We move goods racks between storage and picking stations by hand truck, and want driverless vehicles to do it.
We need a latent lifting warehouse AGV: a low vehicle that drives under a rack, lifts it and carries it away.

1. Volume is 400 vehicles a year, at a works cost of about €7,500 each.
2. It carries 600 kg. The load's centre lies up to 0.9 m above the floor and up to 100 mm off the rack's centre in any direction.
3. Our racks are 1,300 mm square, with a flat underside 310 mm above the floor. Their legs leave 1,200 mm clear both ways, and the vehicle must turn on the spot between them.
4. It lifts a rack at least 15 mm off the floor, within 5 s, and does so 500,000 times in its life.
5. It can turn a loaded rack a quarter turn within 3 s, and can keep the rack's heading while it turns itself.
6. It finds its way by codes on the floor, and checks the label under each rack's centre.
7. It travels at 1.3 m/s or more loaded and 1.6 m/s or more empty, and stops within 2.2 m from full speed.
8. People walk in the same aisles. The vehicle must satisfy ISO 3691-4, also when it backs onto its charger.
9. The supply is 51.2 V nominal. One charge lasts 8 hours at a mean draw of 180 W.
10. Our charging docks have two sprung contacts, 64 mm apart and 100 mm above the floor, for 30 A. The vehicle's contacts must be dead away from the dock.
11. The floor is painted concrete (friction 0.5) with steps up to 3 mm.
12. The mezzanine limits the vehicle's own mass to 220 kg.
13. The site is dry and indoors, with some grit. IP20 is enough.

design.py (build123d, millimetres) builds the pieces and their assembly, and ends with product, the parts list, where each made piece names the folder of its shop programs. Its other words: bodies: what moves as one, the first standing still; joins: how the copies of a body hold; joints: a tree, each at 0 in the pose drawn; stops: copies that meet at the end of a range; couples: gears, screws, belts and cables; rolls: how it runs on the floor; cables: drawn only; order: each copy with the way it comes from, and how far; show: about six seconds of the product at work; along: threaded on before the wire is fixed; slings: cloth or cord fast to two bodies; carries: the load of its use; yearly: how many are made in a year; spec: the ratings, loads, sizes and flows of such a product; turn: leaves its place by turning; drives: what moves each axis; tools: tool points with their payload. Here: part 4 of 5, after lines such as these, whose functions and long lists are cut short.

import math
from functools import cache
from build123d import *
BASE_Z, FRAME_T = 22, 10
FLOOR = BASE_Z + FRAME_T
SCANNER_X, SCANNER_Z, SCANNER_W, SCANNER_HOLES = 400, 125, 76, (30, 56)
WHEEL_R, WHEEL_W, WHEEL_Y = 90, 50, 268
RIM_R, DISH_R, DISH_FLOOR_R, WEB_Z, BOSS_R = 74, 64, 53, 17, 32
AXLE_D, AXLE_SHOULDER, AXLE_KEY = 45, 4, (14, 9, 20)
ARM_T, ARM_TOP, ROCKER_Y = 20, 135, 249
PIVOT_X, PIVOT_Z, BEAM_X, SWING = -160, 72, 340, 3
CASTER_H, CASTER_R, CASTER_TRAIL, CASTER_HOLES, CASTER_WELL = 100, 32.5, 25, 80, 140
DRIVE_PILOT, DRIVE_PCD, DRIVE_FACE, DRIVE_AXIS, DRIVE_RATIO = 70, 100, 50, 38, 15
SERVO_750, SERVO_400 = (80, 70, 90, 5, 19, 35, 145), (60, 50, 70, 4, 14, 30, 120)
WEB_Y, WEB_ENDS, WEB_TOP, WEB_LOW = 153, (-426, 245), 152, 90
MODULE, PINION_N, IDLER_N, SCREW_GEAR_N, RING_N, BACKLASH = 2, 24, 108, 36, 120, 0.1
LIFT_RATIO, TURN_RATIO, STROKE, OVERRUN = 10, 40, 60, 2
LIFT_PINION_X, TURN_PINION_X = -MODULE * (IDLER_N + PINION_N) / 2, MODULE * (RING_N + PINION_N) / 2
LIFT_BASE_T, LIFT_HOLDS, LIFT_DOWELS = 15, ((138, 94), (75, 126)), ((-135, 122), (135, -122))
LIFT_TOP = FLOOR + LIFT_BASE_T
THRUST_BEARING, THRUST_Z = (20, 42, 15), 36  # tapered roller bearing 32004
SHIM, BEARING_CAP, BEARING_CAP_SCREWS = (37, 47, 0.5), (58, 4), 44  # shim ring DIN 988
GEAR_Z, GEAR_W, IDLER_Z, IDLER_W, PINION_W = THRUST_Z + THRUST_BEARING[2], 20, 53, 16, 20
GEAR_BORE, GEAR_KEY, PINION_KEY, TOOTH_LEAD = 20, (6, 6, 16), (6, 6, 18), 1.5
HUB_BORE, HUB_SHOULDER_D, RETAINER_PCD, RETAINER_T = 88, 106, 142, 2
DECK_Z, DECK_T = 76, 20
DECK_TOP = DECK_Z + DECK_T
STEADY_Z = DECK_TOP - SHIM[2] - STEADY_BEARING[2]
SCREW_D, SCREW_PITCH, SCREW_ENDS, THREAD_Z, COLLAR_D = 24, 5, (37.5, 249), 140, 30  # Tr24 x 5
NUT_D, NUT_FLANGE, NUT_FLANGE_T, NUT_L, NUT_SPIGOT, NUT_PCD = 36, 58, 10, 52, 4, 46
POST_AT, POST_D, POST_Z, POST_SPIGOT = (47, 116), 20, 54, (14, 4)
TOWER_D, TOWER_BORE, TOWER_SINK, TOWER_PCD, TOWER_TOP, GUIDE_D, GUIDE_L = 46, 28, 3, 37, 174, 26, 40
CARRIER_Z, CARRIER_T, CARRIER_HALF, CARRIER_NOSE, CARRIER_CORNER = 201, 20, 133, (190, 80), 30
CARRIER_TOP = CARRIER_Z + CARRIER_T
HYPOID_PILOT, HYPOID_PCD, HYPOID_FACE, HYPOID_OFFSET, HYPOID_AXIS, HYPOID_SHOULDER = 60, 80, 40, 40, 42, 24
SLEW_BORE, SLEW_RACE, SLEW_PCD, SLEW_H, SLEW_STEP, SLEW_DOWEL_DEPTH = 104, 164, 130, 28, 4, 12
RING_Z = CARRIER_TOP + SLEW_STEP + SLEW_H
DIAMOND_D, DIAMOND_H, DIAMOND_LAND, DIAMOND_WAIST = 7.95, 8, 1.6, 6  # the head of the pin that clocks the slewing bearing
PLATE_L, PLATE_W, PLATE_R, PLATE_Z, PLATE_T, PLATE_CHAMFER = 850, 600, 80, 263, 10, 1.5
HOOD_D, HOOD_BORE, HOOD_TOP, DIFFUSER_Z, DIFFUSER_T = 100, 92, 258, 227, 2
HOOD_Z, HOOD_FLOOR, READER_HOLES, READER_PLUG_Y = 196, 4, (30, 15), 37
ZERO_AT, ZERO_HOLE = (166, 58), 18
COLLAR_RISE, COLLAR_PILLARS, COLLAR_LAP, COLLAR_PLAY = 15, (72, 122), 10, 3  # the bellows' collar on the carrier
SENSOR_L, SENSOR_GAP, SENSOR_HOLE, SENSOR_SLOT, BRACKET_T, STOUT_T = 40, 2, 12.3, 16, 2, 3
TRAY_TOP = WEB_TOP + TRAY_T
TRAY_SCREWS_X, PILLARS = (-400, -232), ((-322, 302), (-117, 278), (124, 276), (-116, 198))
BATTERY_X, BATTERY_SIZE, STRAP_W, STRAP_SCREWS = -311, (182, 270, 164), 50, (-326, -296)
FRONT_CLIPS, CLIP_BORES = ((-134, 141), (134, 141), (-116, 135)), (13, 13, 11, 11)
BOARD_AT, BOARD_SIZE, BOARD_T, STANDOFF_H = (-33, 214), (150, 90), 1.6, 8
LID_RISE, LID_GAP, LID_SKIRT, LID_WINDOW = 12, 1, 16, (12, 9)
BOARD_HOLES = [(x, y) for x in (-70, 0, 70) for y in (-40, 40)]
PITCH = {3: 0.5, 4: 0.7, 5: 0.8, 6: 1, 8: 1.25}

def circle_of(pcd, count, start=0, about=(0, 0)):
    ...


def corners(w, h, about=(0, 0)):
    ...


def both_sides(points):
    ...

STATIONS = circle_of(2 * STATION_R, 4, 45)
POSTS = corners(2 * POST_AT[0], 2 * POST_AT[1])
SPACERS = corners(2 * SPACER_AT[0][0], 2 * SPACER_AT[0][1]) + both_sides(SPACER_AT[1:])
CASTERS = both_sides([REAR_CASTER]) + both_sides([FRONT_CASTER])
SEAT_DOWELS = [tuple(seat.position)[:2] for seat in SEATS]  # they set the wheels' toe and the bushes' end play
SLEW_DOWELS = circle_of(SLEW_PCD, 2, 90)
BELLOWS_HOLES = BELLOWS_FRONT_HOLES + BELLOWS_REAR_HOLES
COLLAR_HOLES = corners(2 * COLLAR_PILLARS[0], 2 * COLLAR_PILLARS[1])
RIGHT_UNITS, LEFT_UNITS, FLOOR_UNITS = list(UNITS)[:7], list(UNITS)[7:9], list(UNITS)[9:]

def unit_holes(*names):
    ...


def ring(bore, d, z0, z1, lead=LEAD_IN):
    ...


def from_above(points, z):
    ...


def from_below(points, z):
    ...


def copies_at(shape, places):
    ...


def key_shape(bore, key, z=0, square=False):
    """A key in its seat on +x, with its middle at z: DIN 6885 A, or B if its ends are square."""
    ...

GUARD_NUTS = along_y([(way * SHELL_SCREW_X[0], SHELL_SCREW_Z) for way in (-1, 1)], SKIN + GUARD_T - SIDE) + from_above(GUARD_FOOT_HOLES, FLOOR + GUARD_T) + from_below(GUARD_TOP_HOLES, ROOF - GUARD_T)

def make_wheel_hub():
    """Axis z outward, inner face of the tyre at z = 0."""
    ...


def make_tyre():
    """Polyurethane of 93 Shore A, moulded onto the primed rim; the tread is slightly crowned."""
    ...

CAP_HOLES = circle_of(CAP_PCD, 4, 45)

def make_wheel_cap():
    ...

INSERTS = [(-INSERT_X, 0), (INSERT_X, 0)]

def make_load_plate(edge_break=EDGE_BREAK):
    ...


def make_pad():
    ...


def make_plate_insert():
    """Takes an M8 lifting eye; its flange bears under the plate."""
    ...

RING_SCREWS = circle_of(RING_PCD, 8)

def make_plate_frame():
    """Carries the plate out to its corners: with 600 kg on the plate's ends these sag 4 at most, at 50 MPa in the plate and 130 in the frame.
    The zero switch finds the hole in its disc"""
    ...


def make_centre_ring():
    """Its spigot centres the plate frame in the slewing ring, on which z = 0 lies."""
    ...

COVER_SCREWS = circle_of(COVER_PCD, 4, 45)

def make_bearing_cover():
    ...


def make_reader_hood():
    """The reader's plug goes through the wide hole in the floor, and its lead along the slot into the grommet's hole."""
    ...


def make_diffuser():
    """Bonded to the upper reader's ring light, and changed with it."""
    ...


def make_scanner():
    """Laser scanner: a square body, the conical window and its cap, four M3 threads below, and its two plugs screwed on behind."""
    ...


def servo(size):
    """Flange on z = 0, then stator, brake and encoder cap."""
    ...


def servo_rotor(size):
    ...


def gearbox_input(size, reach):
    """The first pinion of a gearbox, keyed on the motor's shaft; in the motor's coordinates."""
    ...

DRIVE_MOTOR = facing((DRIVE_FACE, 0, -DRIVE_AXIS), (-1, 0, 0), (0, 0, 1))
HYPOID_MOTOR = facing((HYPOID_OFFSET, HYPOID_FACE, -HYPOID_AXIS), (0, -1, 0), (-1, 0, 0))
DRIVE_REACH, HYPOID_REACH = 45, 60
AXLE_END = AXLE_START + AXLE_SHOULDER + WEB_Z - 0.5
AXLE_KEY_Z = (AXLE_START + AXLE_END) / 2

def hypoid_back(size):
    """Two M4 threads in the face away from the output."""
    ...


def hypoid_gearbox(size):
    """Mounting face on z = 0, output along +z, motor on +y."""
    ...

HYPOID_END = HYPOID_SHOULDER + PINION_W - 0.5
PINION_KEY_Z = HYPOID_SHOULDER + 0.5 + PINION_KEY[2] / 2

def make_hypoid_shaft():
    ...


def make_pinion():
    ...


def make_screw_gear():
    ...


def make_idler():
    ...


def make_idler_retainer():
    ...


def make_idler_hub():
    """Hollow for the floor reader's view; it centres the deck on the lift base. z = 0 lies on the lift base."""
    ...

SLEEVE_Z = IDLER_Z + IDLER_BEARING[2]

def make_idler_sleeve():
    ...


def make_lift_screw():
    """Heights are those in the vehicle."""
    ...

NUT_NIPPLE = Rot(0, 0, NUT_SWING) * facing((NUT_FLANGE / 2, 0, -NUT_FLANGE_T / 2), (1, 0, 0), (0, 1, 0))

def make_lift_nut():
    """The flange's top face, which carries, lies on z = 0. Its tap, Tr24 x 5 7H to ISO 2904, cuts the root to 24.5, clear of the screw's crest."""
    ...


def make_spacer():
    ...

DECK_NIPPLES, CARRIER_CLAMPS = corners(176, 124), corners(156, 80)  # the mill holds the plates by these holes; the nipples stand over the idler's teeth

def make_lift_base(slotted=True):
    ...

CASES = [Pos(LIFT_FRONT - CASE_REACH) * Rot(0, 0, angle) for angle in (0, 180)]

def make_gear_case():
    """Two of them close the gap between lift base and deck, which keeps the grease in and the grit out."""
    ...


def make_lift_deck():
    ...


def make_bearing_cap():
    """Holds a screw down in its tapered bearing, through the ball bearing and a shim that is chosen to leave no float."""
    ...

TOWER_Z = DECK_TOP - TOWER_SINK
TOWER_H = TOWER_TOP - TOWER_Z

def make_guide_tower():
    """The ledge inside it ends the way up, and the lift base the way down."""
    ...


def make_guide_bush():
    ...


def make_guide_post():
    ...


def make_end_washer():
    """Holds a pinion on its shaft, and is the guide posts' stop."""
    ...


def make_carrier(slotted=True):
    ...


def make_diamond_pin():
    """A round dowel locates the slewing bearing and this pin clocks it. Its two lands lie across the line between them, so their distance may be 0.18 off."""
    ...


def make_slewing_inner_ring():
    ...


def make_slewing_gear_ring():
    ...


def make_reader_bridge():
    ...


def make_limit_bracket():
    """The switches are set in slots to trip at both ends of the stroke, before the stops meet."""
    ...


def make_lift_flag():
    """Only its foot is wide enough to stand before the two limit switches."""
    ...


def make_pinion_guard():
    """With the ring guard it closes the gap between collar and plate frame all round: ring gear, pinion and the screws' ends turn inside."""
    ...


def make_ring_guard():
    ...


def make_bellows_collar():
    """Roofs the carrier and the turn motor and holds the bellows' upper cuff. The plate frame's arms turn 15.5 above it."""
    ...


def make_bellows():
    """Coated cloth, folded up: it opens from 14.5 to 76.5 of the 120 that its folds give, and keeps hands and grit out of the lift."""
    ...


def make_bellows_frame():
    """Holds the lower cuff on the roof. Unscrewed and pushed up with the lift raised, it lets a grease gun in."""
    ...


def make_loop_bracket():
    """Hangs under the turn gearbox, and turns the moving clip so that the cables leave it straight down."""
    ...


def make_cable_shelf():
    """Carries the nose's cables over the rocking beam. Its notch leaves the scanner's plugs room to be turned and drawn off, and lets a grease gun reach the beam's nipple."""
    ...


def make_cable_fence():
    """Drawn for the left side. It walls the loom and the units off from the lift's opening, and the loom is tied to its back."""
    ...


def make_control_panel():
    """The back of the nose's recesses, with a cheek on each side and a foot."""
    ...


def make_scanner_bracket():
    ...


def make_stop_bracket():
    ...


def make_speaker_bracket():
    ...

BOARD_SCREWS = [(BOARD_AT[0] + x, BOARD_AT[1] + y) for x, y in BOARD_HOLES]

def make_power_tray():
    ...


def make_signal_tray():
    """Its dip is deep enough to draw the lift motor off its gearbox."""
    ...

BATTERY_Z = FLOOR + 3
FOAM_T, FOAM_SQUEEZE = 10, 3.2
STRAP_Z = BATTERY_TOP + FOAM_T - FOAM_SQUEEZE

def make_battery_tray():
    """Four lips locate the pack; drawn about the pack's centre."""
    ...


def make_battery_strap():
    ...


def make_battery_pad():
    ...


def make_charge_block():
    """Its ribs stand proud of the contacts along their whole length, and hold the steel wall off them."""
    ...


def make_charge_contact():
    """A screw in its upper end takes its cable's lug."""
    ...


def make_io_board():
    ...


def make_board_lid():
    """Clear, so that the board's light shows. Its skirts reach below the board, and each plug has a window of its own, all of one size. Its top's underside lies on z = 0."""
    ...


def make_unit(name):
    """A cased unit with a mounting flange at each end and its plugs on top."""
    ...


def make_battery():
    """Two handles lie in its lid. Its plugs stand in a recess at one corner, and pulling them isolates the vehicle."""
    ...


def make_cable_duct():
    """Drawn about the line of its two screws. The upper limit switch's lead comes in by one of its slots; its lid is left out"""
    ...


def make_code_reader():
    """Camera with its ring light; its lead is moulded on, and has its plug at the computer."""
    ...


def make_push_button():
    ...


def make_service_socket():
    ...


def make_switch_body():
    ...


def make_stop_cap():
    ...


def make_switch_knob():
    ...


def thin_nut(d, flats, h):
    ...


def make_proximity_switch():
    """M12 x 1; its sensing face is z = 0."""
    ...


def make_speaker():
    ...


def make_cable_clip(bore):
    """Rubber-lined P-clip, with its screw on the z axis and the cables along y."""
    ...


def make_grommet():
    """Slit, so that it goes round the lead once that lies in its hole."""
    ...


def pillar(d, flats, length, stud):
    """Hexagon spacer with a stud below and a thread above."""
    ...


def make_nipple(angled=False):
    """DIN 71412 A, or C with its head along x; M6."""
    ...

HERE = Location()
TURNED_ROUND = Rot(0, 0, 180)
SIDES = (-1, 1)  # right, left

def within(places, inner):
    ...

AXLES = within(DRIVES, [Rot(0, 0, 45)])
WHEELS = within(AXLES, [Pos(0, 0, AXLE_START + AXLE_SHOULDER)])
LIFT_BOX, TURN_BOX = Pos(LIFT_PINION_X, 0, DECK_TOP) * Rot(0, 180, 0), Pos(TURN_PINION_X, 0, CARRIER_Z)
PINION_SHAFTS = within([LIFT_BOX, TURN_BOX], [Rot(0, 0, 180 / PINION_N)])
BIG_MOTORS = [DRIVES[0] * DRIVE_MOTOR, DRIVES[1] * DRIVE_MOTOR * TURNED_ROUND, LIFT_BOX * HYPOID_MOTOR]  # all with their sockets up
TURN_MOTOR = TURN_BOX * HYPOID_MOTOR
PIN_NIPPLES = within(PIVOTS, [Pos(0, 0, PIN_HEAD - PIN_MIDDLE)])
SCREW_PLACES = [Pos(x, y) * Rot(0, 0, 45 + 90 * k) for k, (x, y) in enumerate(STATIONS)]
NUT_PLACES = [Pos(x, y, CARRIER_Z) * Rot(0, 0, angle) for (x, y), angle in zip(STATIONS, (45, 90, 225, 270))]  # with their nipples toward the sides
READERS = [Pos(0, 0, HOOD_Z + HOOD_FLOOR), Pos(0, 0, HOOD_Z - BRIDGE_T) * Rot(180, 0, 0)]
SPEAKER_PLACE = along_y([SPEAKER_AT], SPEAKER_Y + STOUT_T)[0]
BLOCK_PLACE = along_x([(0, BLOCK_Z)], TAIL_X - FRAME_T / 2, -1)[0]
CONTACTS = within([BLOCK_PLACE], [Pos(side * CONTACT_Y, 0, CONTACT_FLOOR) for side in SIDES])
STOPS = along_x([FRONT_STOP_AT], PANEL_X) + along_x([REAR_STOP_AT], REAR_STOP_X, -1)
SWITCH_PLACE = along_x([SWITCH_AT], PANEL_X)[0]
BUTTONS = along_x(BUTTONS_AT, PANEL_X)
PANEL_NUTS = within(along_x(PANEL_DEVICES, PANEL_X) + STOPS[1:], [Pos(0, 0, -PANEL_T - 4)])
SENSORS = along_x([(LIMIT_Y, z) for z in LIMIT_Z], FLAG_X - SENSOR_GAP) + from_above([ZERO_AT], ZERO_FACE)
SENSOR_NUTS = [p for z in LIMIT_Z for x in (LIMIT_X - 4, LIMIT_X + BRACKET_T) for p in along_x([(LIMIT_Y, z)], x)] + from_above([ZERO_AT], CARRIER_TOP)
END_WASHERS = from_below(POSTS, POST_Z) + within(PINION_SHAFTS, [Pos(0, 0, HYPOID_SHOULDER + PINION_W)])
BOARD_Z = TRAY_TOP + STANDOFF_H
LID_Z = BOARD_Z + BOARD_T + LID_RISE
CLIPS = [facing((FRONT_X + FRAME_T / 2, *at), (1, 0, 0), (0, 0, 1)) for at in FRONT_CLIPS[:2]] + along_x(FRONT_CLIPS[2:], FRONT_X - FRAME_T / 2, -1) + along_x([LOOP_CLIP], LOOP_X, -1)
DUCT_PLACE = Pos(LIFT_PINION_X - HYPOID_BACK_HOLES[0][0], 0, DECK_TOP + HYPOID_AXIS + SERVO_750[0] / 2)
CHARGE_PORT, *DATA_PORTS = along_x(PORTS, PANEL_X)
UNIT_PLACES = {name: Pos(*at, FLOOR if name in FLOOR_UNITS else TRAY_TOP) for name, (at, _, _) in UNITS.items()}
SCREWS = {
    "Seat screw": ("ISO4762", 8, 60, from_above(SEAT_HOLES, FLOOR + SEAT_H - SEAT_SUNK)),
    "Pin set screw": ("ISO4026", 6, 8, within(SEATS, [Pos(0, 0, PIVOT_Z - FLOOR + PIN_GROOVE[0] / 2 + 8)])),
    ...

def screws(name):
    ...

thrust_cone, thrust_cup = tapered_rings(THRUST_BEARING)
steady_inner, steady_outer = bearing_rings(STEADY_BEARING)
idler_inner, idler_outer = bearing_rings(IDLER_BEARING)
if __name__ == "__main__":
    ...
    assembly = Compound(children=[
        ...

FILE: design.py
        *copies_at(key_shape(AXLE_D, AXLE_KEY, square=True), within(AXLES, [Pos(0, 0, AXLE_KEY_Z)])),  # Wheel key
        *copies_at(make_wheel_hub(), WHEELS),  # Wheel hub
        *copies_at(make_tyre(), WHEELS),  # Tyre
        *copies_at(make_wheel_cap(), within(WHEELS, [Pos(0, 0, WEB_Z)])),  # Wheel cap
        Pos(0, 0, FLOOR) * make_lift_base(),  # Lift base-1
        *copies_at(ring(0, 8, 0, 20, 0.8), from_above(LIFT_DOWELS, BASE_Z + 1) + from_above(SLEW_DOWELS[:1], CARRIER_TOP - SLEW_DOWEL_DEPTH) + from_above(SEAT_DOWELS, BASE_Z + 1)),  # Dowel
        Pos(*SLEW_DOWELS[1], CARRIER_TOP) * make_diamond_pin(),  # Diamond pin-1
        *copies_at(thrust_cup, within(SCREW_PLACES, [Pos(0, 0, THRUST_Z)])),  # Thrust cup
        *copies_at(thrust_cone, within(SCREW_PLACES, [Pos(0, 0, THRUST_Z)])),  # Thrust cone
        *copies_at(steady_outer, within(SCREW_PLACES, [Pos(0, 0, STEADY_Z)])),  # Steady outer ring
        *copies_at(steady_inner, within(SCREW_PLACES, [Pos(0, 0, STEADY_Z)])),  # Steady inner ring
        *copies_at(make_lift_screw(), SCREW_PLACES),  # Lift screw
        *copies_at(make_screw_gear(), within(SCREW_PLACES, [Pos(0, 0, GEAR_Z)])),  # Screw gear
        *copies_at(key_shape(GEAR_BORE, GEAR_KEY), within(SCREW_PLACES, [Pos(0, 0, GEAR_Z + GEAR_W / 2)])),  # Gear key
        *copies_at(key_shape(GEAR_BORE, PINION_KEY, square=True), within(PINION_SHAFTS, [Pos(0, 0, PINION_KEY_Z)])),  # Pinion key
        Pos(0, 0, LIFT_TOP) * make_idler_hub(),  # Idler hub-1
        Pos(0, 0, IDLER_Z) * idler_inner,  # Idler inner ring-1
        Pos(0, 0, IDLER_Z) * idler_outer,  # Idler outer ring-1
        Pos(0, 0, IDLER_Z) * make_idler(),  # Idler-1
        Pos(0, 0, IDLER_Z - RETAINER_T) * make_idler_retainer(),  # Idler retainer-1
        Pos(0, 0, SLEEVE_Z) * make_idler_sleeve(),  # Idler sleeve-1
        *copies_at(make_spacer(), from_above(SPACERS, LIFT_TOP)),  # Spacer
        Pos(0, 0, DECK_Z) * make_lift_deck(),  # Lift deck-1
        *copies_at(ring(*SHIM[:2], -SHIM[2], 0, 0), from_above(STATIONS, DECK_TOP)),  # Shim
        *copies_at(make_bearing_cap(), from_above(STATIONS, DECK_TOP)),  # Bearing cap
        *copies_at(make_gear_case(), CASES),  # Gear case
        *copies_at(make_nipple(), PIN_NIPPLES[:2] + within(NUT_PLACES, [NUT_NIPPLE]) + from_above(DECK_NIPPLES, DECK_TOP)),  # Grease nipple
        PIN_NIPPLES[2] * make_nipple(angled=True),  # Angled nipple-1
        LIFT_BOX * hypoid_gearbox(SERVO_750),  # Lift gearbox-1
        BIG_MOTORS[2] * gearbox_input(SERVO_750, HYPOID_REACH),  # Lift input-1
        PINION_SHAFTS[0] * make_hypoid_shaft(),  # Lift output-1
        *copies_at(make_pinion(), within(PINION_SHAFTS, [Pos(0, 0, HYPOID_SHOULDER)])),  # Pinion
        *copies_at(make_end_washer(), END_WASHERS),  # End washer
        *copies_at(make_guide_tower(), [Pos(x, y, TOWER_Z) * Rot(0, 0, 180 * (y < 0)) for x, y in POSTS]),  # Guide tower
        *copies_at(make_guide_bush(), from_above(POSTS, TOWER_Z + TOWER_H - GUIDE_L)),  # Guide bush
        *copies_at(make_guide_post(), from_above(POSTS, POST_Z)),  # Guide post
        *copies_at(make_lift_nut(), NUT_PLACES),  # Lift nut
        Pos(0, 0, CARRIER_Z) * make_carrier(),  # Carrier-1
        TURN_BOX * hypoid_gearbox(SERVO_400),  # Turn gearbox-1
        TURN_MOTOR * gearbox_input(SERVO_400, HYPOID_REACH),  # Turn input-1
        PINION_SHAFTS[1] * make_hypoid_shaft(),  # Turn output-1
        TURN_MOTOR * servo(SERVO_400),  # Turn stator-1
        TURN_MOTOR * servo_rotor(SERVO_400),  # Turn rotor-1
        Pos(0, 0, CARRIER_TOP) * make_slewing_inner_ring(),  # Slewing inner ring-1
        Pos(0, 0, CARRIER_TOP) * make_slewing_gear_ring(),  # Slewing gear ring-1
        Pos(0, 0, CARRIER_TOP + SLEW_H) * make_bearing_cover(),  # Bearing cover-1
        Pos(0, 0, RING_Z) * make_plate_frame(),  # Plate frame-1
        Pos(0, 0, RING_Z) * make_centre_ring(),  # Centre ring-1
        Pos(0, 0, PLATE_Z) * make_load_plate(),  # Load plate-1
        Pos(0, 0, PLATE_Z + PLATE_T) * make_pad(),  # Pad-1
        *copies_at(make_plate_insert(), from_above(INSERTS, PLATE_Z)),  # Plate insert
        HERE * make_reader_bridge(),  # Reader bridge-1
        Pos(0, 0, HOOD_Z) * make_reader_hood(),  # Reader hood-1
        Pos(0, 0, DIFFUSER_Z) * make_diffuser(),  # Diffuser-1
        *copies_at(make_code_reader(), READERS),  # Code reader
        HERE * make_limit_bracket(),  # Limit bracket-1
        HERE * make_lift_flag(),  # Lift flag-1
        HERE * make_pinion_guard(),  # Pinion guard-1
        HERE * make_ring_guard(),  # Ring guard-1
        *copies_at(pillar(4, 7, COLLAR_RISE, 8), from_above(COLLAR_HOLES, CARRIER_TOP)),  # Collar pillar
        HERE * make_bellows_collar(),  # Bellows collar-1
        HERE * make_bellows(),  # Bellows-1
        HERE * make_bellows_frame(),  # Bellows frame-1
        HERE * make_loop_bracket(),  # Loop bracket-1
        *copies_at(make_proximity_switch(), SENSORS),  # Proximity switch
        *copies_at(thin_nut(12, 17, 4), SENSOR_NUTS),  # Sensor nut
        HERE * make_control_panel(),  # Control panel-1
        HERE * make_scanner_bracket(),  # Scanner bracket-1
        Pos(SCANNER_X, 0, SCANNER_Z) * make_scanner(),  # Scanner-1
        *copies_at(make_switch_body(), STOPS),  # Stop button
        *copies_at(make_stop_cap(), STOPS),  # Stop cap
        SWITCH_PLACE * make_switch_body(),  # Main switch-1
        SWITCH_PLACE * make_switch_knob(),  # Main switch knob-1
        BUTTONS[0] * make_push_button(),  # Reset button-1
        BUTTONS[1] * make_push_button(),  # Brake release button-1
        BUTTONS[2] * make_push_button(),  # Start button-1
        CHARGE_PORT * make_service_socket(),  # Charge socket-1
        *copies_at(make_service_socket(), DATA_PORTS),  # Service socket
        *copies_at(thin_nut(22, 26, 4), PANEL_NUTS),  # Panel nut
        HERE * make_stop_bracket(),  # Stop bracket-1
        HERE * make_speaker_bracket(),  # Speaker bracket-1
        SPEAKER_PLACE * make_speaker(),  # Speaker-1
        BLOCK_PLACE * make_charge_block(),  # Charge block-1
        *copies_at(make_charge_contact(), CONTACTS),  # Charge contact
        Pos(BATTERY_X, 0, FLOOR) * make_battery_tray(),  # Battery tray-1
        Pos(BATTERY_X, 0, BATTERY_Z) * make_battery(),  # Battery-1
        HERE * make_battery_strap(),  # Battery strap-1
        Pos(BATTERY_X, 0, STRAP_Z - FOAM_T) * make_battery_pad(),  # Battery pad-1
        *copies_at(pillar(5, 8, WEB_TOP - FLOOR, 8), from_above(both_sides(PILLARS), FLOOR)),  # Pillar
        HERE * make_power_tray(),  # Power tray-1
        HERE * make_signal_tray(),  # Signal tray-1
        *copies_at(pillar(3, 5.5, STANDOFF_H, 4), from_above(BOARD_SCREWS, TRAY_TOP)),  # Standoff
        Pos(*BOARD_AT, BOARD_Z) * make_io_board(),  # IO board-1
        *copies_at(pillar(3, 5.5, LID_RISE, 6), from_above(BOARD_SCREWS, BOARD_Z + BOARD_T)),  # Lid standoff
        Pos(*BOARD_AT, LID_Z) * make_board_lid(),  # Board lid-1
        *copies_at(make_cable_clip(CLIP_BORES[0]), CLIPS[:2]),  # Wheel cable clip
        *copies_at(make_cable_clip(CLIP_BORES[2]), CLIPS[2:]),  # Carrier cable clip
        HERE * make_cable_shelf(),  # Cable shelf-1
        *copies_at(make_cable_fence(), [TURNED_ROUND, HERE]),  # Cable fence
        DUCT_PLACE * make_cable_duct(),  # Cable duct-1
        Pos(0, READER_PLUG_Y, HOOD_Z) * make_grommet(),  # Grommet-1
        UNIT_PLACES["Traction driver"] * make_unit("Traction driver"),  # Traction driver-1
        UNIT_PLACES["Lift driver"] * make_unit("Lift driver"),  # Lift driver-1
        UNIT_PLACES["Minus bar"] * make_unit("Minus bar"),  # Minus bar-1
        UNIT_PLACES["Fuse"] * make_unit("Fuse"),  # Fuse-1
        UNIT_PLACES["Drive contactor"] * make_unit("Drive contactor"),  # Drive contactor-1
        UNIT_PLACES["Charge contactor"] * make_unit("Charge contactor"),  # Charge contactor-1
        UNIT_PLACES["Converter"] * make_unit("Converter"),  # Converter-1
        UNIT_PLACES["Computer"] * make_unit("Computer"),  # Computer-1
        UNIT_PLACES["Safety controller"] * make_unit("Safety controller"),  # Safety controller-1
        UNIT_PLACES["Inertial unit"] * make_unit("Inertial unit"),  # Inertial unit-1
        UNIT_PLACES["Brake resistor"] * make_unit("Brake resistor"),  # Brake resistor-1
        *screws("Seat screw"),  # Seat screw
        *screws("Pin set screw"),  # Pin set screw
        *screws("Caster screw"),  # Caster screw
        *screws("Gearbox screw"),  # Gearbox screw
        *screws("Motor screw"),  # Motor screw
        *screws("Turn motor screw"),  # Turn motor screw
        *screws("Wheel screw"),  # Wheel screw
        *screws("Lift base screw"),  # Lift base screw
        *screws("Retainer screw"),  # Retainer screw
        *screws("Deck screw"),  # Deck screw
        *screws("Cap screw"),  # Cap screw
        *screws("Case screw"),  # Case screw
        *screws("Tower screw"),  # Tower screw
        *screws("Hypoid screw"),  # Hypoid screw
        *screws("End screw"),  # End screw
        *screws("Nut screw"),  # Nut screw
        *screws("Post screw"),  # Post screw
        *screws("Slewing screw"),  # Slewing screw
        *screws("Cover screw"),  # Cover screw
        *screws("Ring screw"),  # Ring screw
        *screws("Plate screw"),  # Plate screw
        *screws("Bridge screw"),  # Bridge screw
        *screws("Limit bracket screw"),  # Limit bracket screw
        *screws("Flag screw"),  # Flag screw
        *screws("Collar screw"),  # Collar screw
        *screws("Bellows screw"),  # Bellows screw
        *screws("Loop bracket screw"),  # Loop bracket screw
        *screws("Upper reader screw"),  # Upper reader screw
        *screws("Lower reader screw"),  # Lower reader screw
        *screws("Panel screw"),  # Panel screw
        *screws("Scanner bracket screw"),  # Scanner bracket screw
        *screws("Scanner screw"),  # Scanner screw
        *screws("Speaker bracket screw"),  # Speaker bracket screw
        *screws("Speaker screw"),  # Speaker screw
        *screws("Block screw"),  # Block screw
        *screws("Contact screw"),  # Contact screw
        *screws("Terminal screw"),  # Terminal screw
        *screws("Battery tray screw"),  # Battery tray screw
        *screws("Strap screw"),  # Strap screw
        *screws("Tray screw"),  # Tray screw
        *screws("Unit screw"),  # Unit screw
        *screws("Inertial unit screw"),  # Inertial unit screw
        *screws("Resistor screw"),  # Resistor screw
        *screws("Nose bracket screw"),  # Nose bracket screw
        *screws("Shelf screw"),  # Shelf screw
        *screws("Fence screw"),  # Fence screw
        *screws("Duct screw"),  # Duct screw
        *screws("Stop bracket screw"),  # Stop bracket screw
        *screws("Board screw"),  # Board screw
        *screws("Clip screw"),  # Clip screw
        *screws("Guard screw"),  # Guard screw
        *screws("Side screw"),  # Side screw
        *screws("Top screw"),  # Top screw
        *screws("Rail screw"),  # Rail screw
    ])


# ---------------------------------------------------------------- product

def nos(name, *numbers):
    """Copies of a piece: those numbered, or all of a screw's."""
    return [f"{name}-{k}" for k in numbers or range(1, len(SCREWS[name][3]) + 1)]


def run(name, first, last):
    return nos(name, *range(first, last + 1))


def share(name, k, each):
    """The k-th lot of so many copies."""
    return run(name, (k - 1) * each + 1, k * each)


def one(*names):
    return [f"{name}-1" for name in names]


def thread(d, place, length, male=False, pitch=None):
    """A thread that runs from a place against its z."""
    return {"male": male, "d": d, "pitch": pitch or PITCH[d], "from": list(place.position), "to": list((place * Pos(0, 0, -length)).position)}


def threads(d, places, length):
    return [thread(d, place, length) for place in places]


def motor_threads(size, place):
    return threads(size[3], within([place], from_below(circle_of(size[2], 4, 45), 0)), 11)


def made(name, material, finish, **more):
    return {name: {"folder": name.lower().replace(" ", "_"), "material": material, "finish": finish, **more}}


def bought(name, what, finish, grams, material=None, **more):
    return {name: {"bought": what, "finish": finish, "grams": grams, **({"material": material} if material else {}), **more}}


WHITE, BLACK, GREEN_GREY = "#ecebe4 paint", "#161617 paint", "#46595a paint"
S355, S235, DC01, ALU, ALU_SHEET, BRONZE = "structural steel S355", "mild steel S235", "steel DC01", "aluminium 6061-T6", "aluminium 5052-H32", "phosphor bronze"
BIG_SERVO = "servo motor 48 V 750 W 2.39 N m 3000 rpm, 80 frame, with 24 V spring brake and 17-bit multi-turn safety encoder"
SMALL_SERVO = "servo motor 48 V 400 W 1.27 N m 3000 rpm, 60 frame, with 24 V spring brake and 17-bit multi-turn encoder"
DRIVE_BOX = f"right-angle planetary wheel gearbox {DRIVE_RATIO}:1, 100 N m, 8 kN radial, IP65"
LIFT_HYPOID, TURN_HYPOID = (f"hypoid gearbox {ratio}:1, 100 N m, sealed" for ratio in (LIFT_RATIO, TURN_RATIO))
CASTER = "twin-wheel swivel castor 65 mm, polyurethane, 300 kg"
SLEWING = f"sealed four-point slewing bearing {SLEW_BORE} x 244 x 32, module {MODULE}, {RING_N} hardened teeth"
STOP = "emergency stop button 22 mm, 24 V, two break contacts"
MAIN_SWITCH = "rotary main switch 22 mm, 60 V 10 A"
BARREL = [thread(22, HERE, 12, True, 1)]
HYPOID_THREADS = threads(6, from_above(circle_of(HYPOID_PCD, 4, 45), 0), 14)
SHAFT_THREAD = [thread(6, Pos(0, 0, HYPOID_END), 14)]
SCREW_FINISH = {"Wheel screw": "blackened steel", "Ring screw": "zinc steel", "Side screw": "zinc steel", "Top screw": "zinc steel"}

PIECES = [
    *[made(name, S355, WHITE) for name in ("Base plate", "Frame web", "Cross member", "Front member", "Tail plate", "Shell tab", "Lamp carrier")],
    *[made(name, DC01, WHITE) for name in ("Front wall", "Nose deck", "Riser", "Front top", "Rear wall", "Rear top")],
    made("Wheel guard", S235, BLACK),
    *[made(name, DC01, BLACK) for name in ("Fender arch", "Fender wall")],
    made("Lamp lens", "PC", "#9a9aa0 plastic"),
    made("Name plate", ALU_SHEET, "aluminium"),
    made("Status pane", "acrylic", "#101012 plastic"),
    made("Radio pane", "acrylic", "#8d8f88 plastic"),
    made("Bumper rail", ALU_SHEET, "aluminium"),
    *[made(name, S355, "#3a3d42 paint") for name in ("Rocker", "Front beam", "Caster shelf")],
    made("Pivot pin", "alloy steel 42CrMo4", "steel"),
    made("Pivot bush", BRONZE, "bronze"),
    made("Wheel hub", ALU, "aluminium"),
    made("Tyre", "TPU", "#232226 rubber"),
    made("Wheel cap", "steel C45", "zinc steel"),
    *[made(name, ALU, "aluminium") for name in ("Pivot seat", "Lift base", "Lift deck", "Guide tower")],
    made("Carrier", ALU, "aluminium", threads=[thread(12, Pos(*ZERO_AT, CARRIER_T), CARRIER_T, False, 1)]),
    made("Lift screw", "alloy steel 42CrMo4", "steel", threads=[thread(SCREW_D, Pos(0, 0, SCREW_ENDS[1]), SCREW_ENDS[1] - THREAD_Z, True, SCREW_PITCH)]),
    made("Lift nut", BRONZE, "bronze", threads=[thread(SCREW_D, Pos(0, 0, NUT_SPIGOT - 0.5), NUT_L, False, SCREW_PITCH)]),
    *[made(name, "alloy steel 42CrMo4", "blackened steel") for name in ("Screw gear", "Pinion", "Idler")],
    *[made(name, S355, "steel") for name in ("Idler hub", "Idler sleeve")],
    *[made(name, "free-cutting steel 11SMnPb30", "zinc steel") for name in ("Spacer", "End washer")],
    made("Guide post", "hardened shaft steel", "steel"),
    made("Bearing cover", DC01, "#2f6a4c paint"),
    made("Centre ring", ALU, GREEN_GREY),
    made("Load plate", ALU, "#1d1e20 paint"),
    made("Plate frame", S355, "#1d1e20 paint"),
    made("Pad", "rubber NBR", "#1b1b1d rubber"),
    made("Plate insert", "free-cutting steel 11SMnPb30", GREEN_GREY),
    made("Reader hood", ALU, "#d8bc6a paint"),
    made("Diffuser", "acrylic", "#ffffff plastic"),
    *[made(name, DC01, "zinc steel") for name in ("Idler retainer", "Reader bridge", "Limit bracket", "Lift flag", "Battery strap", "Nose bracket")],
    *[made(name, S235, "zinc steel") for name in ("Scanner bracket", "Stop bracket", "Speaker bracket", "Bearing cap", "Loop bracket")],
    made("Control panel", S235, "#2a2b2d paint"),
    *[made(name, ALU_SHEET, "aluminium") for name in ("Power tray", "Signal tray", "Battery tray", "Cable shelf", "Cable fence", "Gear case", "Bellows frame", "Bellows collar",
                                                      "Pinion guard", "Ring guard")],
    made("Board lid", "PC", "clear"),
    made("Battery pad", "foam", "black rubber"),
    made("Charge block", "acetal (POM)", "black plastic"),
    made("Charge contact", "copper", "silver"),
    made("IO board", "FR4", "green plastic"),
    bought("Servo stator", BIG_SERVO, BLACK, 2500), bought("Servo rotor", BIG_SERVO, "steel", 800),
    bought("Turn stator", SMALL_SERVO, BLACK, 1350), bought("Turn rotor", SMALL_SERVO, "steel", 400),
    bought("Drive gearbox", DRIVE_BOX, "aluminium", 3900, threads=threads(8, from_above(circle_of(DRIVE_PCD, 4, 45), 0), 12) + motor_threads(SERVO_750, DRIVE_MOTOR)),
    bought("Drive input", DRIVE_BOX, "steel", 200), bought("Drive shaft", DRIVE_BOX, "steel", 1100, threads=threads(8, from_above(CAP_HOLES, AXLE_END), 17)),
    bought("Lift gearbox", LIFT_HYPOID, "aluminium", 2300, threads=HYPOID_THREADS + motor_threads(SERVO_750, HYPOID_MOTOR) + threads(4, hypoid_back(SERVO_750), 8)),
    bought("Lift input", LIFT_HYPOID, "steel", 250), bought("Lift output", LIFT_HYPOID, "steel", 700, threads=SHAFT_THREAD),
    bought("Turn gearbox", TURN_HYPOID, "aluminium", 2000, threads=HYPOID_THREADS + motor_threads(SERVO_400, HYPOID_MOTOR) + threads(4, hypoid_back(SERVO_400), 8)),
    bought("Turn input", TURN_HYPOID, "steel", 250), bought("Turn output", TURN_HYPOID, "steel", 700, threads=SHAFT_THREAD),
    bought("Caster plate", CASTER, "zinc steel", 650), bought("Caster fork", CASTER, "zinc steel", 650), bought("Caster wheels", CASTER, "#8c2f22 plastic", 550),
    bought("Thrust cup", "tapered roller bearing 32004 X, 20 x 42 x 15", "steel", 35), bought("Thrust cone", "tapered roller bearing 32004 X, 20 x 42 x 15", "steel", 62),
    {"Steady outer ring": {"bought": "BEARING 6005"}, "Steady inner ring": {"bought": "BEARING 6005"}},
    bought("Idler outer ring", "sealed ball bearing 6820, 100 x 125 x 13", "steel", 200), bought("Idler inner ring", "sealed ball bearing 6820, 100 x 125 x 13", "steel", 110),
    bought("Slewing inner ring", SLEWING, "steel", 2600, threads=threads(3, from_above(COVER_SCREWS, SLEW_H), 7)),
    bought("Slewing gear ring", SLEWING, "steel", 4700, threads=threads(8, from_above(RING_SCREWS, SLEW_H + SLEW_STEP), 18)),
    bought("Wheel key", "parallel key DIN 6885 B 14 x 9, cut to 20", "steel", 20, "steel C45"),
    bought("Gear key", "parallel key DIN 6885 A 6 x 6 x 16", "steel", 4, "steel C45"), bought("Pinion key", "parallel key DIN 6885 B 6 x 6 x 18", "steel", 5, "steel C45"),
    {"Dowel": {"bought": "ISO2338 8x20"}, "Rivet": {"bought": "RIVET 3x2.5"}, "Clinch nut": {"bought": "CLINCH M5"}},
    bought("Diamond pin", f"hardened diamond locating pin, shank 8 m6 x {SLEW_DOWEL_DEPTH}, head {DIAMOND_D} x {DIAMOND_H}", "steel", 6, "tool steel O1"),
    bought("Guide bush", "oil-impregnated sintered bronze bush 20 x 26 x 40", "bronze", 58, "sintered bronze"), bought("Shim", "shim ring DIN 988 37 x 47 x 0.5", "steel", 3, "steel"),
    *[bought(name, f"grease nipple DIN 71412 {form} M6", "zinc steel", grams, "steel", threads=[thread(6, HERE, 5.5, True)]) for name, form, grams in (("Grease nipple", "A", 3), ("Angled nipple", "C", 8))],
    bought("Cable duct", "slotted wiring duct 30 x 30, cut to length", "#8a8c90 plastic", 60, "PVC"),
    bought("Buffer", "polyurethane rubber buffer 25 x 10, 90 Shore A, with M6 stud", "black rubber", 12, "rubber", threads=[thread(6, HERE, 8, True)]),
    bought("Safety edge", "self-adhesive rubber safety edge 15 x 11, 24 V, 8.2 kohm, made to length", "#2b2c33 rubber", 190, "rubber EPDM"),
    bought("Pillar", "hexagon spacer M5 x 120, male and female", "zinc steel", 50, "steel", threads=[thread(5, HERE, 8, True), thread(5, Pos(0, 0, WEB_TOP - FLOOR), 12)]),

    bought("Standoff", "hexagon spacer M3 x 8, male and female", "brass", 2, "brass", threads=[thread(3, HERE, 4, True), thread(3, Pos(0, 0, STANDOFF_H), 6)]),
    bought("Lid standoff", "hexagon spacer M3 x 12, male and female", "brass", 3, "brass", threads=[thread(3, HERE, 6, True), thread(3, Pos(0, 0, LID_RISE), 7)]),
    bought("Collar pillar", "hexagon spacer M4 x 15, male and female", "zinc steel", 5, "steel", threads=[thread(4, HERE, 8, True), thread(4, Pos(0, 0, COLLAR_RISE), 9)]),
    bought("Bellows", "stitched bellows of polyurethane-coated polyester cloth, three folds of 20, made to size", "black fabric", 160, "fabric"),
    bought("Wheel cable clip", "rubber-lined P-clip 13 x 12 for M4", "zinc steel", 7), bought("Carrier cable clip", "rubber-lined P-clip 11 x 12 for M4", "zinc steel", 6),
    bought("Grommet", "slit push-in rubber grommet for a 4 mm cable and a 12 mm hole", "black rubber", 1, "rubber"),
    bought("Battery", "LiFePO4 battery pack 51.2 V 30 Ah, 90 A and 150 A for 10 s, with BMS protection, thermistors, CAN and two handles", "#2a3a5c paint", 15500),
    bought("Traction driver", "two-axis servo driver 48 V, 2 x 20 A, 60 A peak, with precharge, brake chopper, safe stop 1, safely limited speed, brake outputs and CANopen", "#30343a paint", 620),
    bought("Brake resistor", "aluminium-clad braking resistor 1.5 ohm 200 W with thermal switch, 24 V 2 A, opening at 160 C", "aluminium", 380),
    bought("Lift driver", "two-axis servo driver 48 V, 2 x 20 A, 60 A peak, with precharge, safe stop 1, brake outputs and CANopen", "#30343a paint", 620),
    bought("Converter", "DC-DC converter 48 V to 24 V 150 W", "aluminium", 380),
    bought("Fuse", "fuse block 58 V with 80 A slow main fuse, 40 A and 25 A charge fuses and 5 A control fuse", "black plastic", 70),
    bought("Drive contactor", "DC contactor 60 V 100 A, coil 24 V", "black plastic", 220), bought("Charge contactor", "DC contactor 60 V 100 A, coil 24 V", "black plastic", 220),
    bought("Minus bar", "insulated bus bar terminal 5 x M5, 125 A", "black plastic", 90),
    bought("Computer", "fanless navigation computer 24 V 20 W with Ethernet, CAN and 5.8 GHz WLAN", "#55585e paint", 700),
    bought("Safety controller", "two-channel safety controller 24 V 3 W with delayed outputs and speed inputs, PL d", "#e0b818 plastic", 240),
    bought("Inertial unit", "inertial measuring unit 24 V 0.5 W", "#b03a22 paint", 60),
    bought("Scanner", "safety laser scanner 270 degrees with switched fields, PL d, 24 V 4 W", "#141416 plastic", 380, threads=threads(3, from_below(corners(*SCANNER_HOLES), 0), 7)),
    bought("Code reader", "code reading camera with ring light and moulded-on lead, 24 V 3 W", "#30343a paint", 110),
    bought("Proximity switch", "inductive proximity sensor M12 x 1, 24 V PNP, 4 mm", "nickel", 25, threads=[thread(12, HERE, SENSOR_L, True, 1)]),
    bought("Sensor nut", "sensor nut M12 x 1", "nickel", 4, "brass", threads=[thread(12, Pos(0, 0, 4), 4, False, 1)]),
    bought("Panel nut", "panel nut M22 x 1", "nickel", 6, "brass", threads=[thread(22, Pos(0, 0, 4), 4, False, 1)]),
    bought("Stop button", STOP, "black plastic", 35, threads=BARREL), bought("Stop cap", STOP, "#c8141e plastic", 12),
    bought("Main switch", MAIN_SWITCH, "black plastic", 40, threads=BARREL), bought("Main switch knob", MAIN_SWITCH, "black plastic", 12),
    bought("Reset button", "lit push button 22 mm, 24 V, red", "#ff6a55 plastic", 25, threads=BARREL),
    bought("Brake release button", "push button 22 mm, 24 V", "stainless steel", 25, threads=BARREL),
    bought("Start button", "lit push button 22 mm, 24 V, green", "#7fe8b0 plastic", 25, threads=BARREL),
    bought("Service socket", "capped panel data socket 22 mm", "black plastic", 22, threads=BARREL),
    bought("Charge socket", "capped, touch-proof two-pole charging socket 22 mm, 60 V 25 A", "black plastic", 28, threads=BARREL),
    bought("Battery gauge", "snap-in battery gauge display 24 V 0.3 W", "#3a3c3c plastic", 35),
    bought("Antenna", "self-adhesive WLAN patch antenna 5.8 GHz", "black plastic", 10),
    bought("Speaker", "voice warning speaker 24 V 3 W", "black plastic", 110),
    bought("Lamp strip", "self-adhesive LED strip 24 V 1 W, red and green", "white plastic", 5),
    *[{name: {"bought": f"{standard} M{d}x{length}", **({"finish": SCREW_FINISH[name]} if name in SCREW_FINISH else {})}} for name, (standard, d, length, _) in SCREWS.items()],
]

X, Y, Z = [1, 0, 0], [0, 1, 0], [0, 0, 1]
BODIES, JOINTS, COUPLES, JOINS, STOPS_AT = {"frame": one("Base plate")}, [], [], [], []


def hinge(name, on, copies, at, axis, **more):
    BODIES[name] = copies
    JOINTS.append({"name": name, "type": "hinge", "on": on, "moves": name, "at": list(at), "axis": list(axis), **more})


def couple(follows, drive, ratio, follower, driver, **more):
    COUPLES.append({"follows": follows, "drive": drive, "ratio": ratio, "between": [follower, driver], **more})


def join(how, piece, *others):
    JOINS.extend([other, piece, how] for other in others)


def caster_mount(k):
    return [f"Caster shelf-{k}", f"Caster plate-{k}", *share("Caster screw", k, 4)]


for k, (hand, side) in enumerate((("right", -1), ("left", 1)), 1):
    hinge(f"{hand} rocker", "frame", [f"Rocker-{k}", f"Drive gearbox-{k}", f"Servo stator-{k}", *caster_mount(k), *share("Pivot bush", k, 2), *share("Gearbox screw", k, 4), *share("Motor screw", k, 4)],
          (PIVOT_X, side * ROCKER_Y, PIVOT_Z), Y, range=[-SWING, SWING], holds_by="load")
    hinge(f"{hand} wheel", f"{hand} rocker", [f"{name}-{k}" for name in ("Drive shaft", "Wheel key", "Wheel hub", "Tyre", "Wheel cap")] + share("Wheel screw", k, 4), (0, side * WHEEL_Y, WHEEL_R), Y)
    hinge(f"{hand} rotor", f"{hand} rocker", [f"Servo rotor-{k}", f"Drive input-{k}"], BIG_MOTORS[k - 1].position, X)
    couple(f"{hand} rotor", f"{hand} wheel", side * DRIVE_RATIO, f"Drive input-{k}", f"Drive shaft-{k}", unit=True)
    STOPS_AT += [{"joint": f"{hand} rocker", "at": way * SWING, "between": [f"Rocker-{k}", f"Buffer-{2 * k - (way < 0)}"]} for way in SIDES]
    join("weld", f"Rocker-{k}", f"Caster shelf-{k}")
    join("press", f"Rocker-{k}", *share("Pivot bush", k, 2))
    join("overmould", f"Wheel hub-{k}", f"Tyre-{k}")
    join("glue", f"Bumper rail-{k}", f"Safety edge-{k}")
    join("weld", f"Fender arch-{k}", f"Wheel guard-{k}", f"Fender wall-{k}")
    join("press", f"Wheel guard-{k}", *share("Clinch nut", k, len(GUARD_NUTS)))
hinge("beam", "frame", ["Front beam-1", *caster_mount(3), *caster_mount(4), *share("Pivot bush", 3, 2)], (BEAM_X, 0, PIVOT_Z), X, range=[-SWING, SWING], holds_by="load")
STOPS_AT += [{"joint": "beam", "at": SWING, "between": ["Front beam-1", "Buffer-5"]}, {"joint": "beam", "at": -SWING, "between": ["Front beam-1", "Buffer-6"]}]
for k, ((x, y), on) in enumerate(zip(CASTERS, ("right rocker", "left rocker", "beam", "beam")), 1):
    hinge(f"swivel {k}", on, [f"Caster fork-{k}"], (x, y, CASTER_H), Z)
    hinge(f"caster wheel {k}", f"swivel {k}", [f"Caster wheels-{k}"], (x - CASTER_TRAIL, y, CASTER_R), Y)

BODIES["carrier"] = [*one("Carrier", "Turn gearbox", "Turn stator", "Slewing inner ring", "Bearing cover", "Lift flag", "Pinion guard", "Ring guard", "Bellows collar", "Loop bracket"), *run("Collar pillar", 1, 4),
                     *run("Lift nut", 1, 4), *run("Guide post", 1, 4), *run("End washer", 1, 4),
                     *run("End screw", 1, 4), *run("Hypoid screw", 5, 8), "Dowel-3", "Diamond pin-1", "Proximity switch-3", "Sensor nut-5", *run("Grease nipple", 3, 6), "Carrier cable clip-2", "Clip screw-4",
                     *[c for name in ("Nut screw", "Post screw", "Slewing screw", "Cover screw", "Flag screw", "Collar screw", "Loop bracket screw", "Turn motor screw") for c in nos(name)]]
# The working stroke is 0 to 60, between the limit switches; the hard stops lie beyond.
JOINTS.append({"name": "lift", "type": "slide", "on": "frame", "moves": "carrier", "at": [0, 0, CARRIER_Z], "axis": Z, "range": [-OVERRUN, STROKE + OVERRUN]})
STOPS_AT += [{"joint": "lift", "at": -OVERRUN, "between": ["End washer-1", "Lift base-1"]}, {"joint": "lift", "at": STROKE + OVERRUN, "between": ["End washer-1", "Guide tower-1"]}]
hinge("turn", "carrier", [*one("Slewing gear ring", "Plate frame", "Centre ring", "Load plate", "Pad"), *run("Plate insert", 1, 2), *nos("Ring screw"), *nos("Plate screw")], (0, 0, RING_Z), Z)
hinge("turn pinion", "carrier", ["Turn output-1", "Pinion-2", "Pinion key-2", "End washer-6", "End screw-6"], (TURN_PINION_X, 0, CARRIER_TOP), Z)
hinge("turn rotor", "carrier", one("Turn rotor", "Turn input"), TURN_MOTOR.position, Y)
couple("turn pinion", "turn", -RING_N / PINION_N, "Pinion-2", "Slewing gear ring-1")
couple("turn rotor", "turn pinion", TURN_RATIO, "Turn input-1", "Turn output-1", unit=True)
for k, (x, y) in enumerate(STATIONS, 1):
    hinge(f"screw {k}", "frame", [f"{name}-{k}" for name in ("Lift screw", "Screw gear", "Gear key", "Thrust cone", "Steady inner ring")], (x, y, GEAR_Z), Z)
    join("press", f"Lift screw-{k}", f"Thrust cone-{k}", f"Steady inner ring-{k}")
    couple(f"screw {k}", "lift", -360 / SCREW_PITCH, f"Lift screw-{k}", f"Lift nut-{k}")
    join("press", f"Guide tower-{k}", f"Guide bush-{k}")
    join("glue", "Front wall-1" if k > 2 else "Rear wall-1", f"Lamp lens-{k}")
    join("glue", f"Lamp carrier-{k}", f"Lamp strip-{k}")
hinge("idler", "frame", [*one("Idler", "Idler outer ring", "Idler retainer"), *nos("Retainer screw")], (0, 0, IDLER_Z), Z)
hinge("lift pinion", "frame", ["Lift output-1", "Pinion-1", "Pinion key-1", "End washer-5", "End screw-5"], (LIFT_PINION_X, 0, GEAR_Z), Z)
hinge("lift rotor", "frame", ["Servo rotor-3", "Lift input-1"], BIG_MOTORS[2].position, Y)
couple("idler", "screw 1", -SCREW_GEAR_N / IDLER_N, "Idler-1", "Screw gear-1")
for k in (2, 3, 4):
    couple(f"screw {k}", "idler", -IDLER_N / SCREW_GEAR_N, f"Screw gear-{k}", "Idler-1")
couple("lift pinion", "idler", -IDLER_N / PINION_N, "Pinion-1", "Idler-1")
couple("lift rotor", "lift pinion", LIFT_RATIO, "Lift input-1", "Lift output-1", unit=True)

# MIG fillets on the frame and the arms; TIG seams, ground flush, on the shell; TIG stitches on the fenders and the collar
join("weld", "Base plate-1", *run("Frame web", 1, 2), *one("Cross member", "Front member", "Tail plate"), *run("Shell tab", 1, 4), *run("Lamp carrier", 1, 4))
for web in run("Frame web", 1, 2):
    join("weld", web, *one("Cross member", "Front member", "Tail plate"))
join("weld", "Front beam-1", "Caster shelf-3", "Caster shelf-4")
join("weld", "Front wall-1", *one("Nose deck", "Riser", "Front top"))
join("weld", "Riser-1", *one("Nose deck", "Front top"))
join("weld", "Rear wall-1", "Rear top-1")
join("weld", "Bellows collar-1", *one("Pinion guard", "Ring guard"))
join("glue", "Bellows-1", *one("Bellows collar", "Bellows frame"))
ROOF_NUTS = run("Clinch nut", 2 * len(GUARD_NUTS) + 1, 2 * len(GUARD_NUTS) + len(BELLOWS_HOLES))
join("press", "Front top-1", *ROOF_NUTS[:3])
join("press", "Rear top-1", *ROOF_NUTS[3:])
join("press", "Front beam-1", *share("Pivot bush", 3, 2))
join("press", "Base plate-1", "Dowel-1", "Dowel-2", *run("Dowel", 4, 9))
join("press", "Carrier-1", "Dowel-3", "Diamond pin-1")
join("press", "Load plate-1", *run("Plate insert", 1, 2))
join("press", "Idler-1", "Idler outer ring-1")
join("glue", "Load plate-1", "Pad-1")
join("glue", "Front wall-1", *one("Status pane", "Radio pane"))
join("glue", "Nose bracket-2", "Antenna-1")
join("glue", "Code reader-1", "Diffuser-1")
join("snap", "Reader hood-1", "Grommet-1")
join("glue", "Battery strap-1", "Battery pad-1")
join("snap", "Nose bracket-1", "Battery gauge-1")


def put(copies, way=None, travel=120):
    copies = [copies] if isinstance(copies, str) else copies
    return {"put": copies, "from": list(way), "travel": travel} if way else {"put": copies}


def group(name, *steps):
    return {"group": name, "steps": list(steps)}


BELOW, BACK, RIGHT = [0, 0, -1], [-1, 0, 0], [0, -1, 0]


def caster_steps(k):
    return [put([f"Caster plate-{k}", f"Caster fork-{k}", f"Caster wheels-{k}"], BELOW), put(share("Caster screw", k, 4), BELOW)]


def pivot_steps(k, out, inner, outer):
    back = [-v for v in out]
    return [put(f"Pivot bush-{2 * k - 1}", out, 30), put(f"Pivot bush-{2 * k}", back, 30), put(f"Pivot seat-{inner}", back, 40), put(f"Pivot seat-{outer}", out, 40), put(f"Pivot pin-{k}", out, 90),
            put(share("Pin set screw", k, 2), Z, 90), put(f"Grease nipple-{k}" if k < 3 else "Angled nipple-1", out, 20)]


def rocker_group(k, side):
    out, back = [0, side, 0], [0, -side, 0]
    return [group(f"wheel {k}", put(f"Wheel hub-{k}"), {"put": [f"Tyre-{k}"], "in_place": "poured"}),
            group(f"drive {k}", put([f"Drive gearbox-{k}", f"Drive input-{k}", f"Drive shaft-{k}"]), put([f"Servo stator-{k}", f"Servo rotor-{k}"], X, 50), put(share("Motor screw", k, 4), X, 160),
                  put(f"Wheel key-{k}", Plane(AXLES[k - 1]).x_dir, 30)),
            group(f"rocker {k}", put(f"Rocker-{k}"), put(f"Caster shelf-{k}", BELOW), *pivot_steps(k, out, 2 * k - (side > 0), 2 * k - (side < 0)), *caster_steps(k), put(f"@drive {k}", back, 70),
                  put(share("Gearbox screw", k, 4), out, 50), put(f"@wheel {k}", out, 50), put(f"Wheel cap-{k}", out, 50), put(share("Wheel screw", k, 4), out, 60))]


def screw_group(k):
    # The cup, a slip fit, is laid in its seat beforehand; it is listed with its cone
    return group(f"screw {k}", put(f"Lift screw-{k}"), put(f"Gear key-{k}", Plane(SCREW_PLACES[k - 1]).x_dir, 30), put(f"Screw gear-{k}", BELOW, 50), put([f"Thrust cone-{k}", f"Thrust cup-{k}"], BELOW, 30))


def screwed_in(copies, places, travel=20):
    """Each goes in along its own axis."""
    return [put(name, Plane(place).z_dir, travel) for name, place in zip(copies, places)]


def band_steps(name):
    return screwed_in(nos(name), SCREWS[name][3])


def pinion_steps(k, name, out):
    return [put(one(f"{name} gearbox", f"{name} input", f"{name} output")), put(f"Pinion key-{k}", Plane(PINION_SHAFTS[k - 1]).x_dir, 30), put(f"Pinion-{k}", out, 40), put(f"End washer-{k + 4}", out, 20),
            put(f"End screw-{k + 4}", out, 30)]


def tower_group(k):
    return group(f"tower {k}", put(f"Guide tower-{k}"), put(f"Guide bush-{k}", Z, 50), put(f"Guide post-{k}", Z, 150), put(f"End washer-{k}", BELOW, 20), put(f"End screw-{k}", BELOW, 30))


def guard_group(k, inward):
    nuts = share("Clinch nut", k, len(GUARD_NUTS))
    return group(f"guard {k}", put(f"Wheel guard-{k}"), put(f"Fender arch-{k}", inward, 60), put(f"Fender wall-{k}", inward, 60), put(nuts[:2], inward, 20), put(nuts[2:6], Z, 20), put(nuts[6:], BELOW, 20))


OUTWARD = {1: [-1, -1, 0], 2: [-1, 1, 0], 3: [1, -1, 0], 4: [1, 1, 0]}


def lens_steps(*numbers):
    return [put(f"Lamp lens-{k}", [-v for v in OUTWARD[k]], 30) for k in numbers]


ORDER = [
    group("frame", put("Base plate-1"), put("Cross member-1", Z), put(run("Frame web", 1, 2), Z), put(one("Front member", "Tail plate"), Z, 140), put(run("Shell tab", 1, 4) + run("Lamp carrier", 1, 4), Z)),
    *rocker_group(1, -1), *rocker_group(2, 1),
    group("beam", put("Front beam-1"), put(run("Caster shelf", 3, 4), BELOW), *pivot_steps(3, BACK, 6, 5), *caster_steps(3), *caster_steps(4)),
    *[screw_group(k) for k in (1, 2, 3, 4)], *[tower_group(k) for k in (1, 2, 3, 4)],
    group("idler", put("Idler-1"), put(one("Idler inner ring", "Idler outer ring"), BELOW, 30), put("Idler retainer-1", BELOW, 20), put(nos("Retainer screw"), BELOW, 30)),
    group("lift drive", *pinion_steps(1, "Lift", BELOW)),
    group("turn drive", *pinion_steps(2, "Turn", Z), put(one("Turn stator", "Turn rotor"), Y, 50), put(nos("Turn motor screw"), Y, 140),
          put("Loop bracket-1", BELOW, 30), put(nos("Loop bracket screw"), BELOW, 50), put("Carrier cable clip-2", BACK, 30), put("Clip screw-4", BACK, 30)),
    *[group(f"nut {k}", put(f"Lift nut-{k}"), *screwed_in([f"Grease nipple-{k + 2}"], [place * NUT_NIPPLE])) for k, place in enumerate(NUT_PLACES, 1)],
    group("bridge", put("Reader bridge-1"), put("Code reader-2", BELOW), put(nos("Lower reader screw"), BELOW)),
    # The upper reader's lead is threaded on the bench; its plug then drops between the bridge and the slewing bearing.
    group("hood", put("Reader hood-1"), put("Grommet-1", Z, 80), put("Code reader-1", Z, 80)),
    group("limits", put("Limit bracket-1"), put(run("Proximity switch", 1, 2), BACK, 40), put(nos("Sensor nut", 1, 3), BACK, 40), put(nos("Sensor nut", 2, 4), X, 30)),
    group("deck", put("Lift deck-1"), put("@lift drive", Z), put(run("Hypoid screw", 1, 4), BELOW, 50), *[put(f"@tower {k}", Z) for k in (1, 2, 3, 4)], put(nos("Tower screw"), BELOW, 50),
          put(run("Grease nipple", 7, 10), Z, 30)),
    group("carrier", put("Carrier-1"), put("@turn drive", BELOW), put(run("Hypoid screw", 5, 8), Z, 50), put("Lift flag-1", BELOW), put(nos("Flag screw"), BELOW), put(["Dowel-3", "Diamond pin-1"], Z, 30),
          put("Proximity switch-3", Z, 40), put("Sensor nut-5", Z, 50)),
    # The screws are meshed with their threads' starts alike, which brings the nipples outward. With the carrier on its lower stops each nut is turned up
    # against it and screwed fast through the slots, so that all four bear. The nuts' way down their screws is given as a straight move
    group("lift", put("Lift base-1"), put("Idler hub-1", Z, 30), put("@idler", Z, 50), put("Idler sleeve-1", Z, 40), *[put(f"@screw {k}", Z, 60) for k in (1, 2, 3, 4)], put(run("Spacer", 1, 6), Z, 50),
          put("@deck", Z, 230), put(nos("Deck screw"), Z, 180), *[put([f"Steady inner ring-{k}", f"Steady outer ring-{k}"], Z, 190) for k in (1, 2, 3, 4)], put(run("Shim", 1, 4), Z, 180),
          put(run("Bearing cap", 1, 4), Z, 180), put(nos("Cap screw"), Z, 180), put("Gear case-1", X, 180), put("Gear case-2", BACK, 180), *band_steps("Case screw"),
          put(["Servo stator-3", "Servo rotor-3"], Y, 50), put(share("Motor screw", 3, 4), Y, 160), put("@bridge", Z), put(nos("Bridge screw"), Z),
          put("@limits", Z), put(nos("Limit bracket screw"), Z), *[put(f"@nut {k}", Z) for k in (1, 2, 3, 4)], put("@carrier", Z, 160), put(nos("Post screw"), Z, 60), put(nos("Nut screw"), Z, 60),
          put(one("Slewing inner ring", "Slewing gear ring"), Z, 60), put(nos("Slewing screw"), Z, 60), put("Bearing cover-1", Z, 30), put(nos("Cover screw"), Z, 30),
          put(run("Collar pillar", 1, 4), Z, 40), put("@hood", Z, 80), put(nos("Upper reader screw"), Z, 80), put("Diffuser-1", Z, 50)),
    group("scanner", put("Scanner bracket-1"), put("Scanner-1", Z), put(nos("Scanner screw"), BELOW, 50)),
    group("panel", put("Control panel-1"), put(one("Stop button", "Stop cap"), X, 60), put(one("Main switch", "Main switch knob"), X, 60),
          put(one("Reset button", "Brake release button", "Start button", "Charge socket") + run("Service socket", 1, 2), X, 60), put(run("Panel nut", 1, 8), BACK, 40)),
    group("rear stop", put("Stop bracket-1"), put(["Stop button-2", "Stop cap-2"], BACK, 50), put("Panel nut-9", X, 50)),
    group("charge block", put("Charge block-1"), put(run("Charge contact", 1, 2), BACK, 30), put(nos("Contact screw"), BACK, 40), put(nos("Terminal screw"), Z, 30)),
    group("power tray", put("Power tray-1"), put(one(*RIGHT_UNITS), Z, 50), put(run("Unit screw", 1, len(unit_holes(*RIGHT_UNITS))), Z, 50)),
    group("signal tray", put("Signal tray-1"), put(one(*LEFT_UNITS) + run("Standoff", 1, len(BOARD_HOLES)), Z, 50), put(nos("Unit screw")[len(unit_holes(*RIGHT_UNITS)):], Z, 50), put("IO board-1", Z, 50),
          put(run("Lid standoff", 1, len(BOARD_HOLES)), Z, 50), put("Board lid-1", Z, 50), put(nos("Board screw"), Z, 50), put("@rear stop", Z, 70), put(nos("Stop bracket screw"), Z, 70)),
    guard_group(1, Y), guard_group(2, RIGHT),
    group("strap", put("Battery strap-1"), put("Battery pad-1", BELOW, 60)),
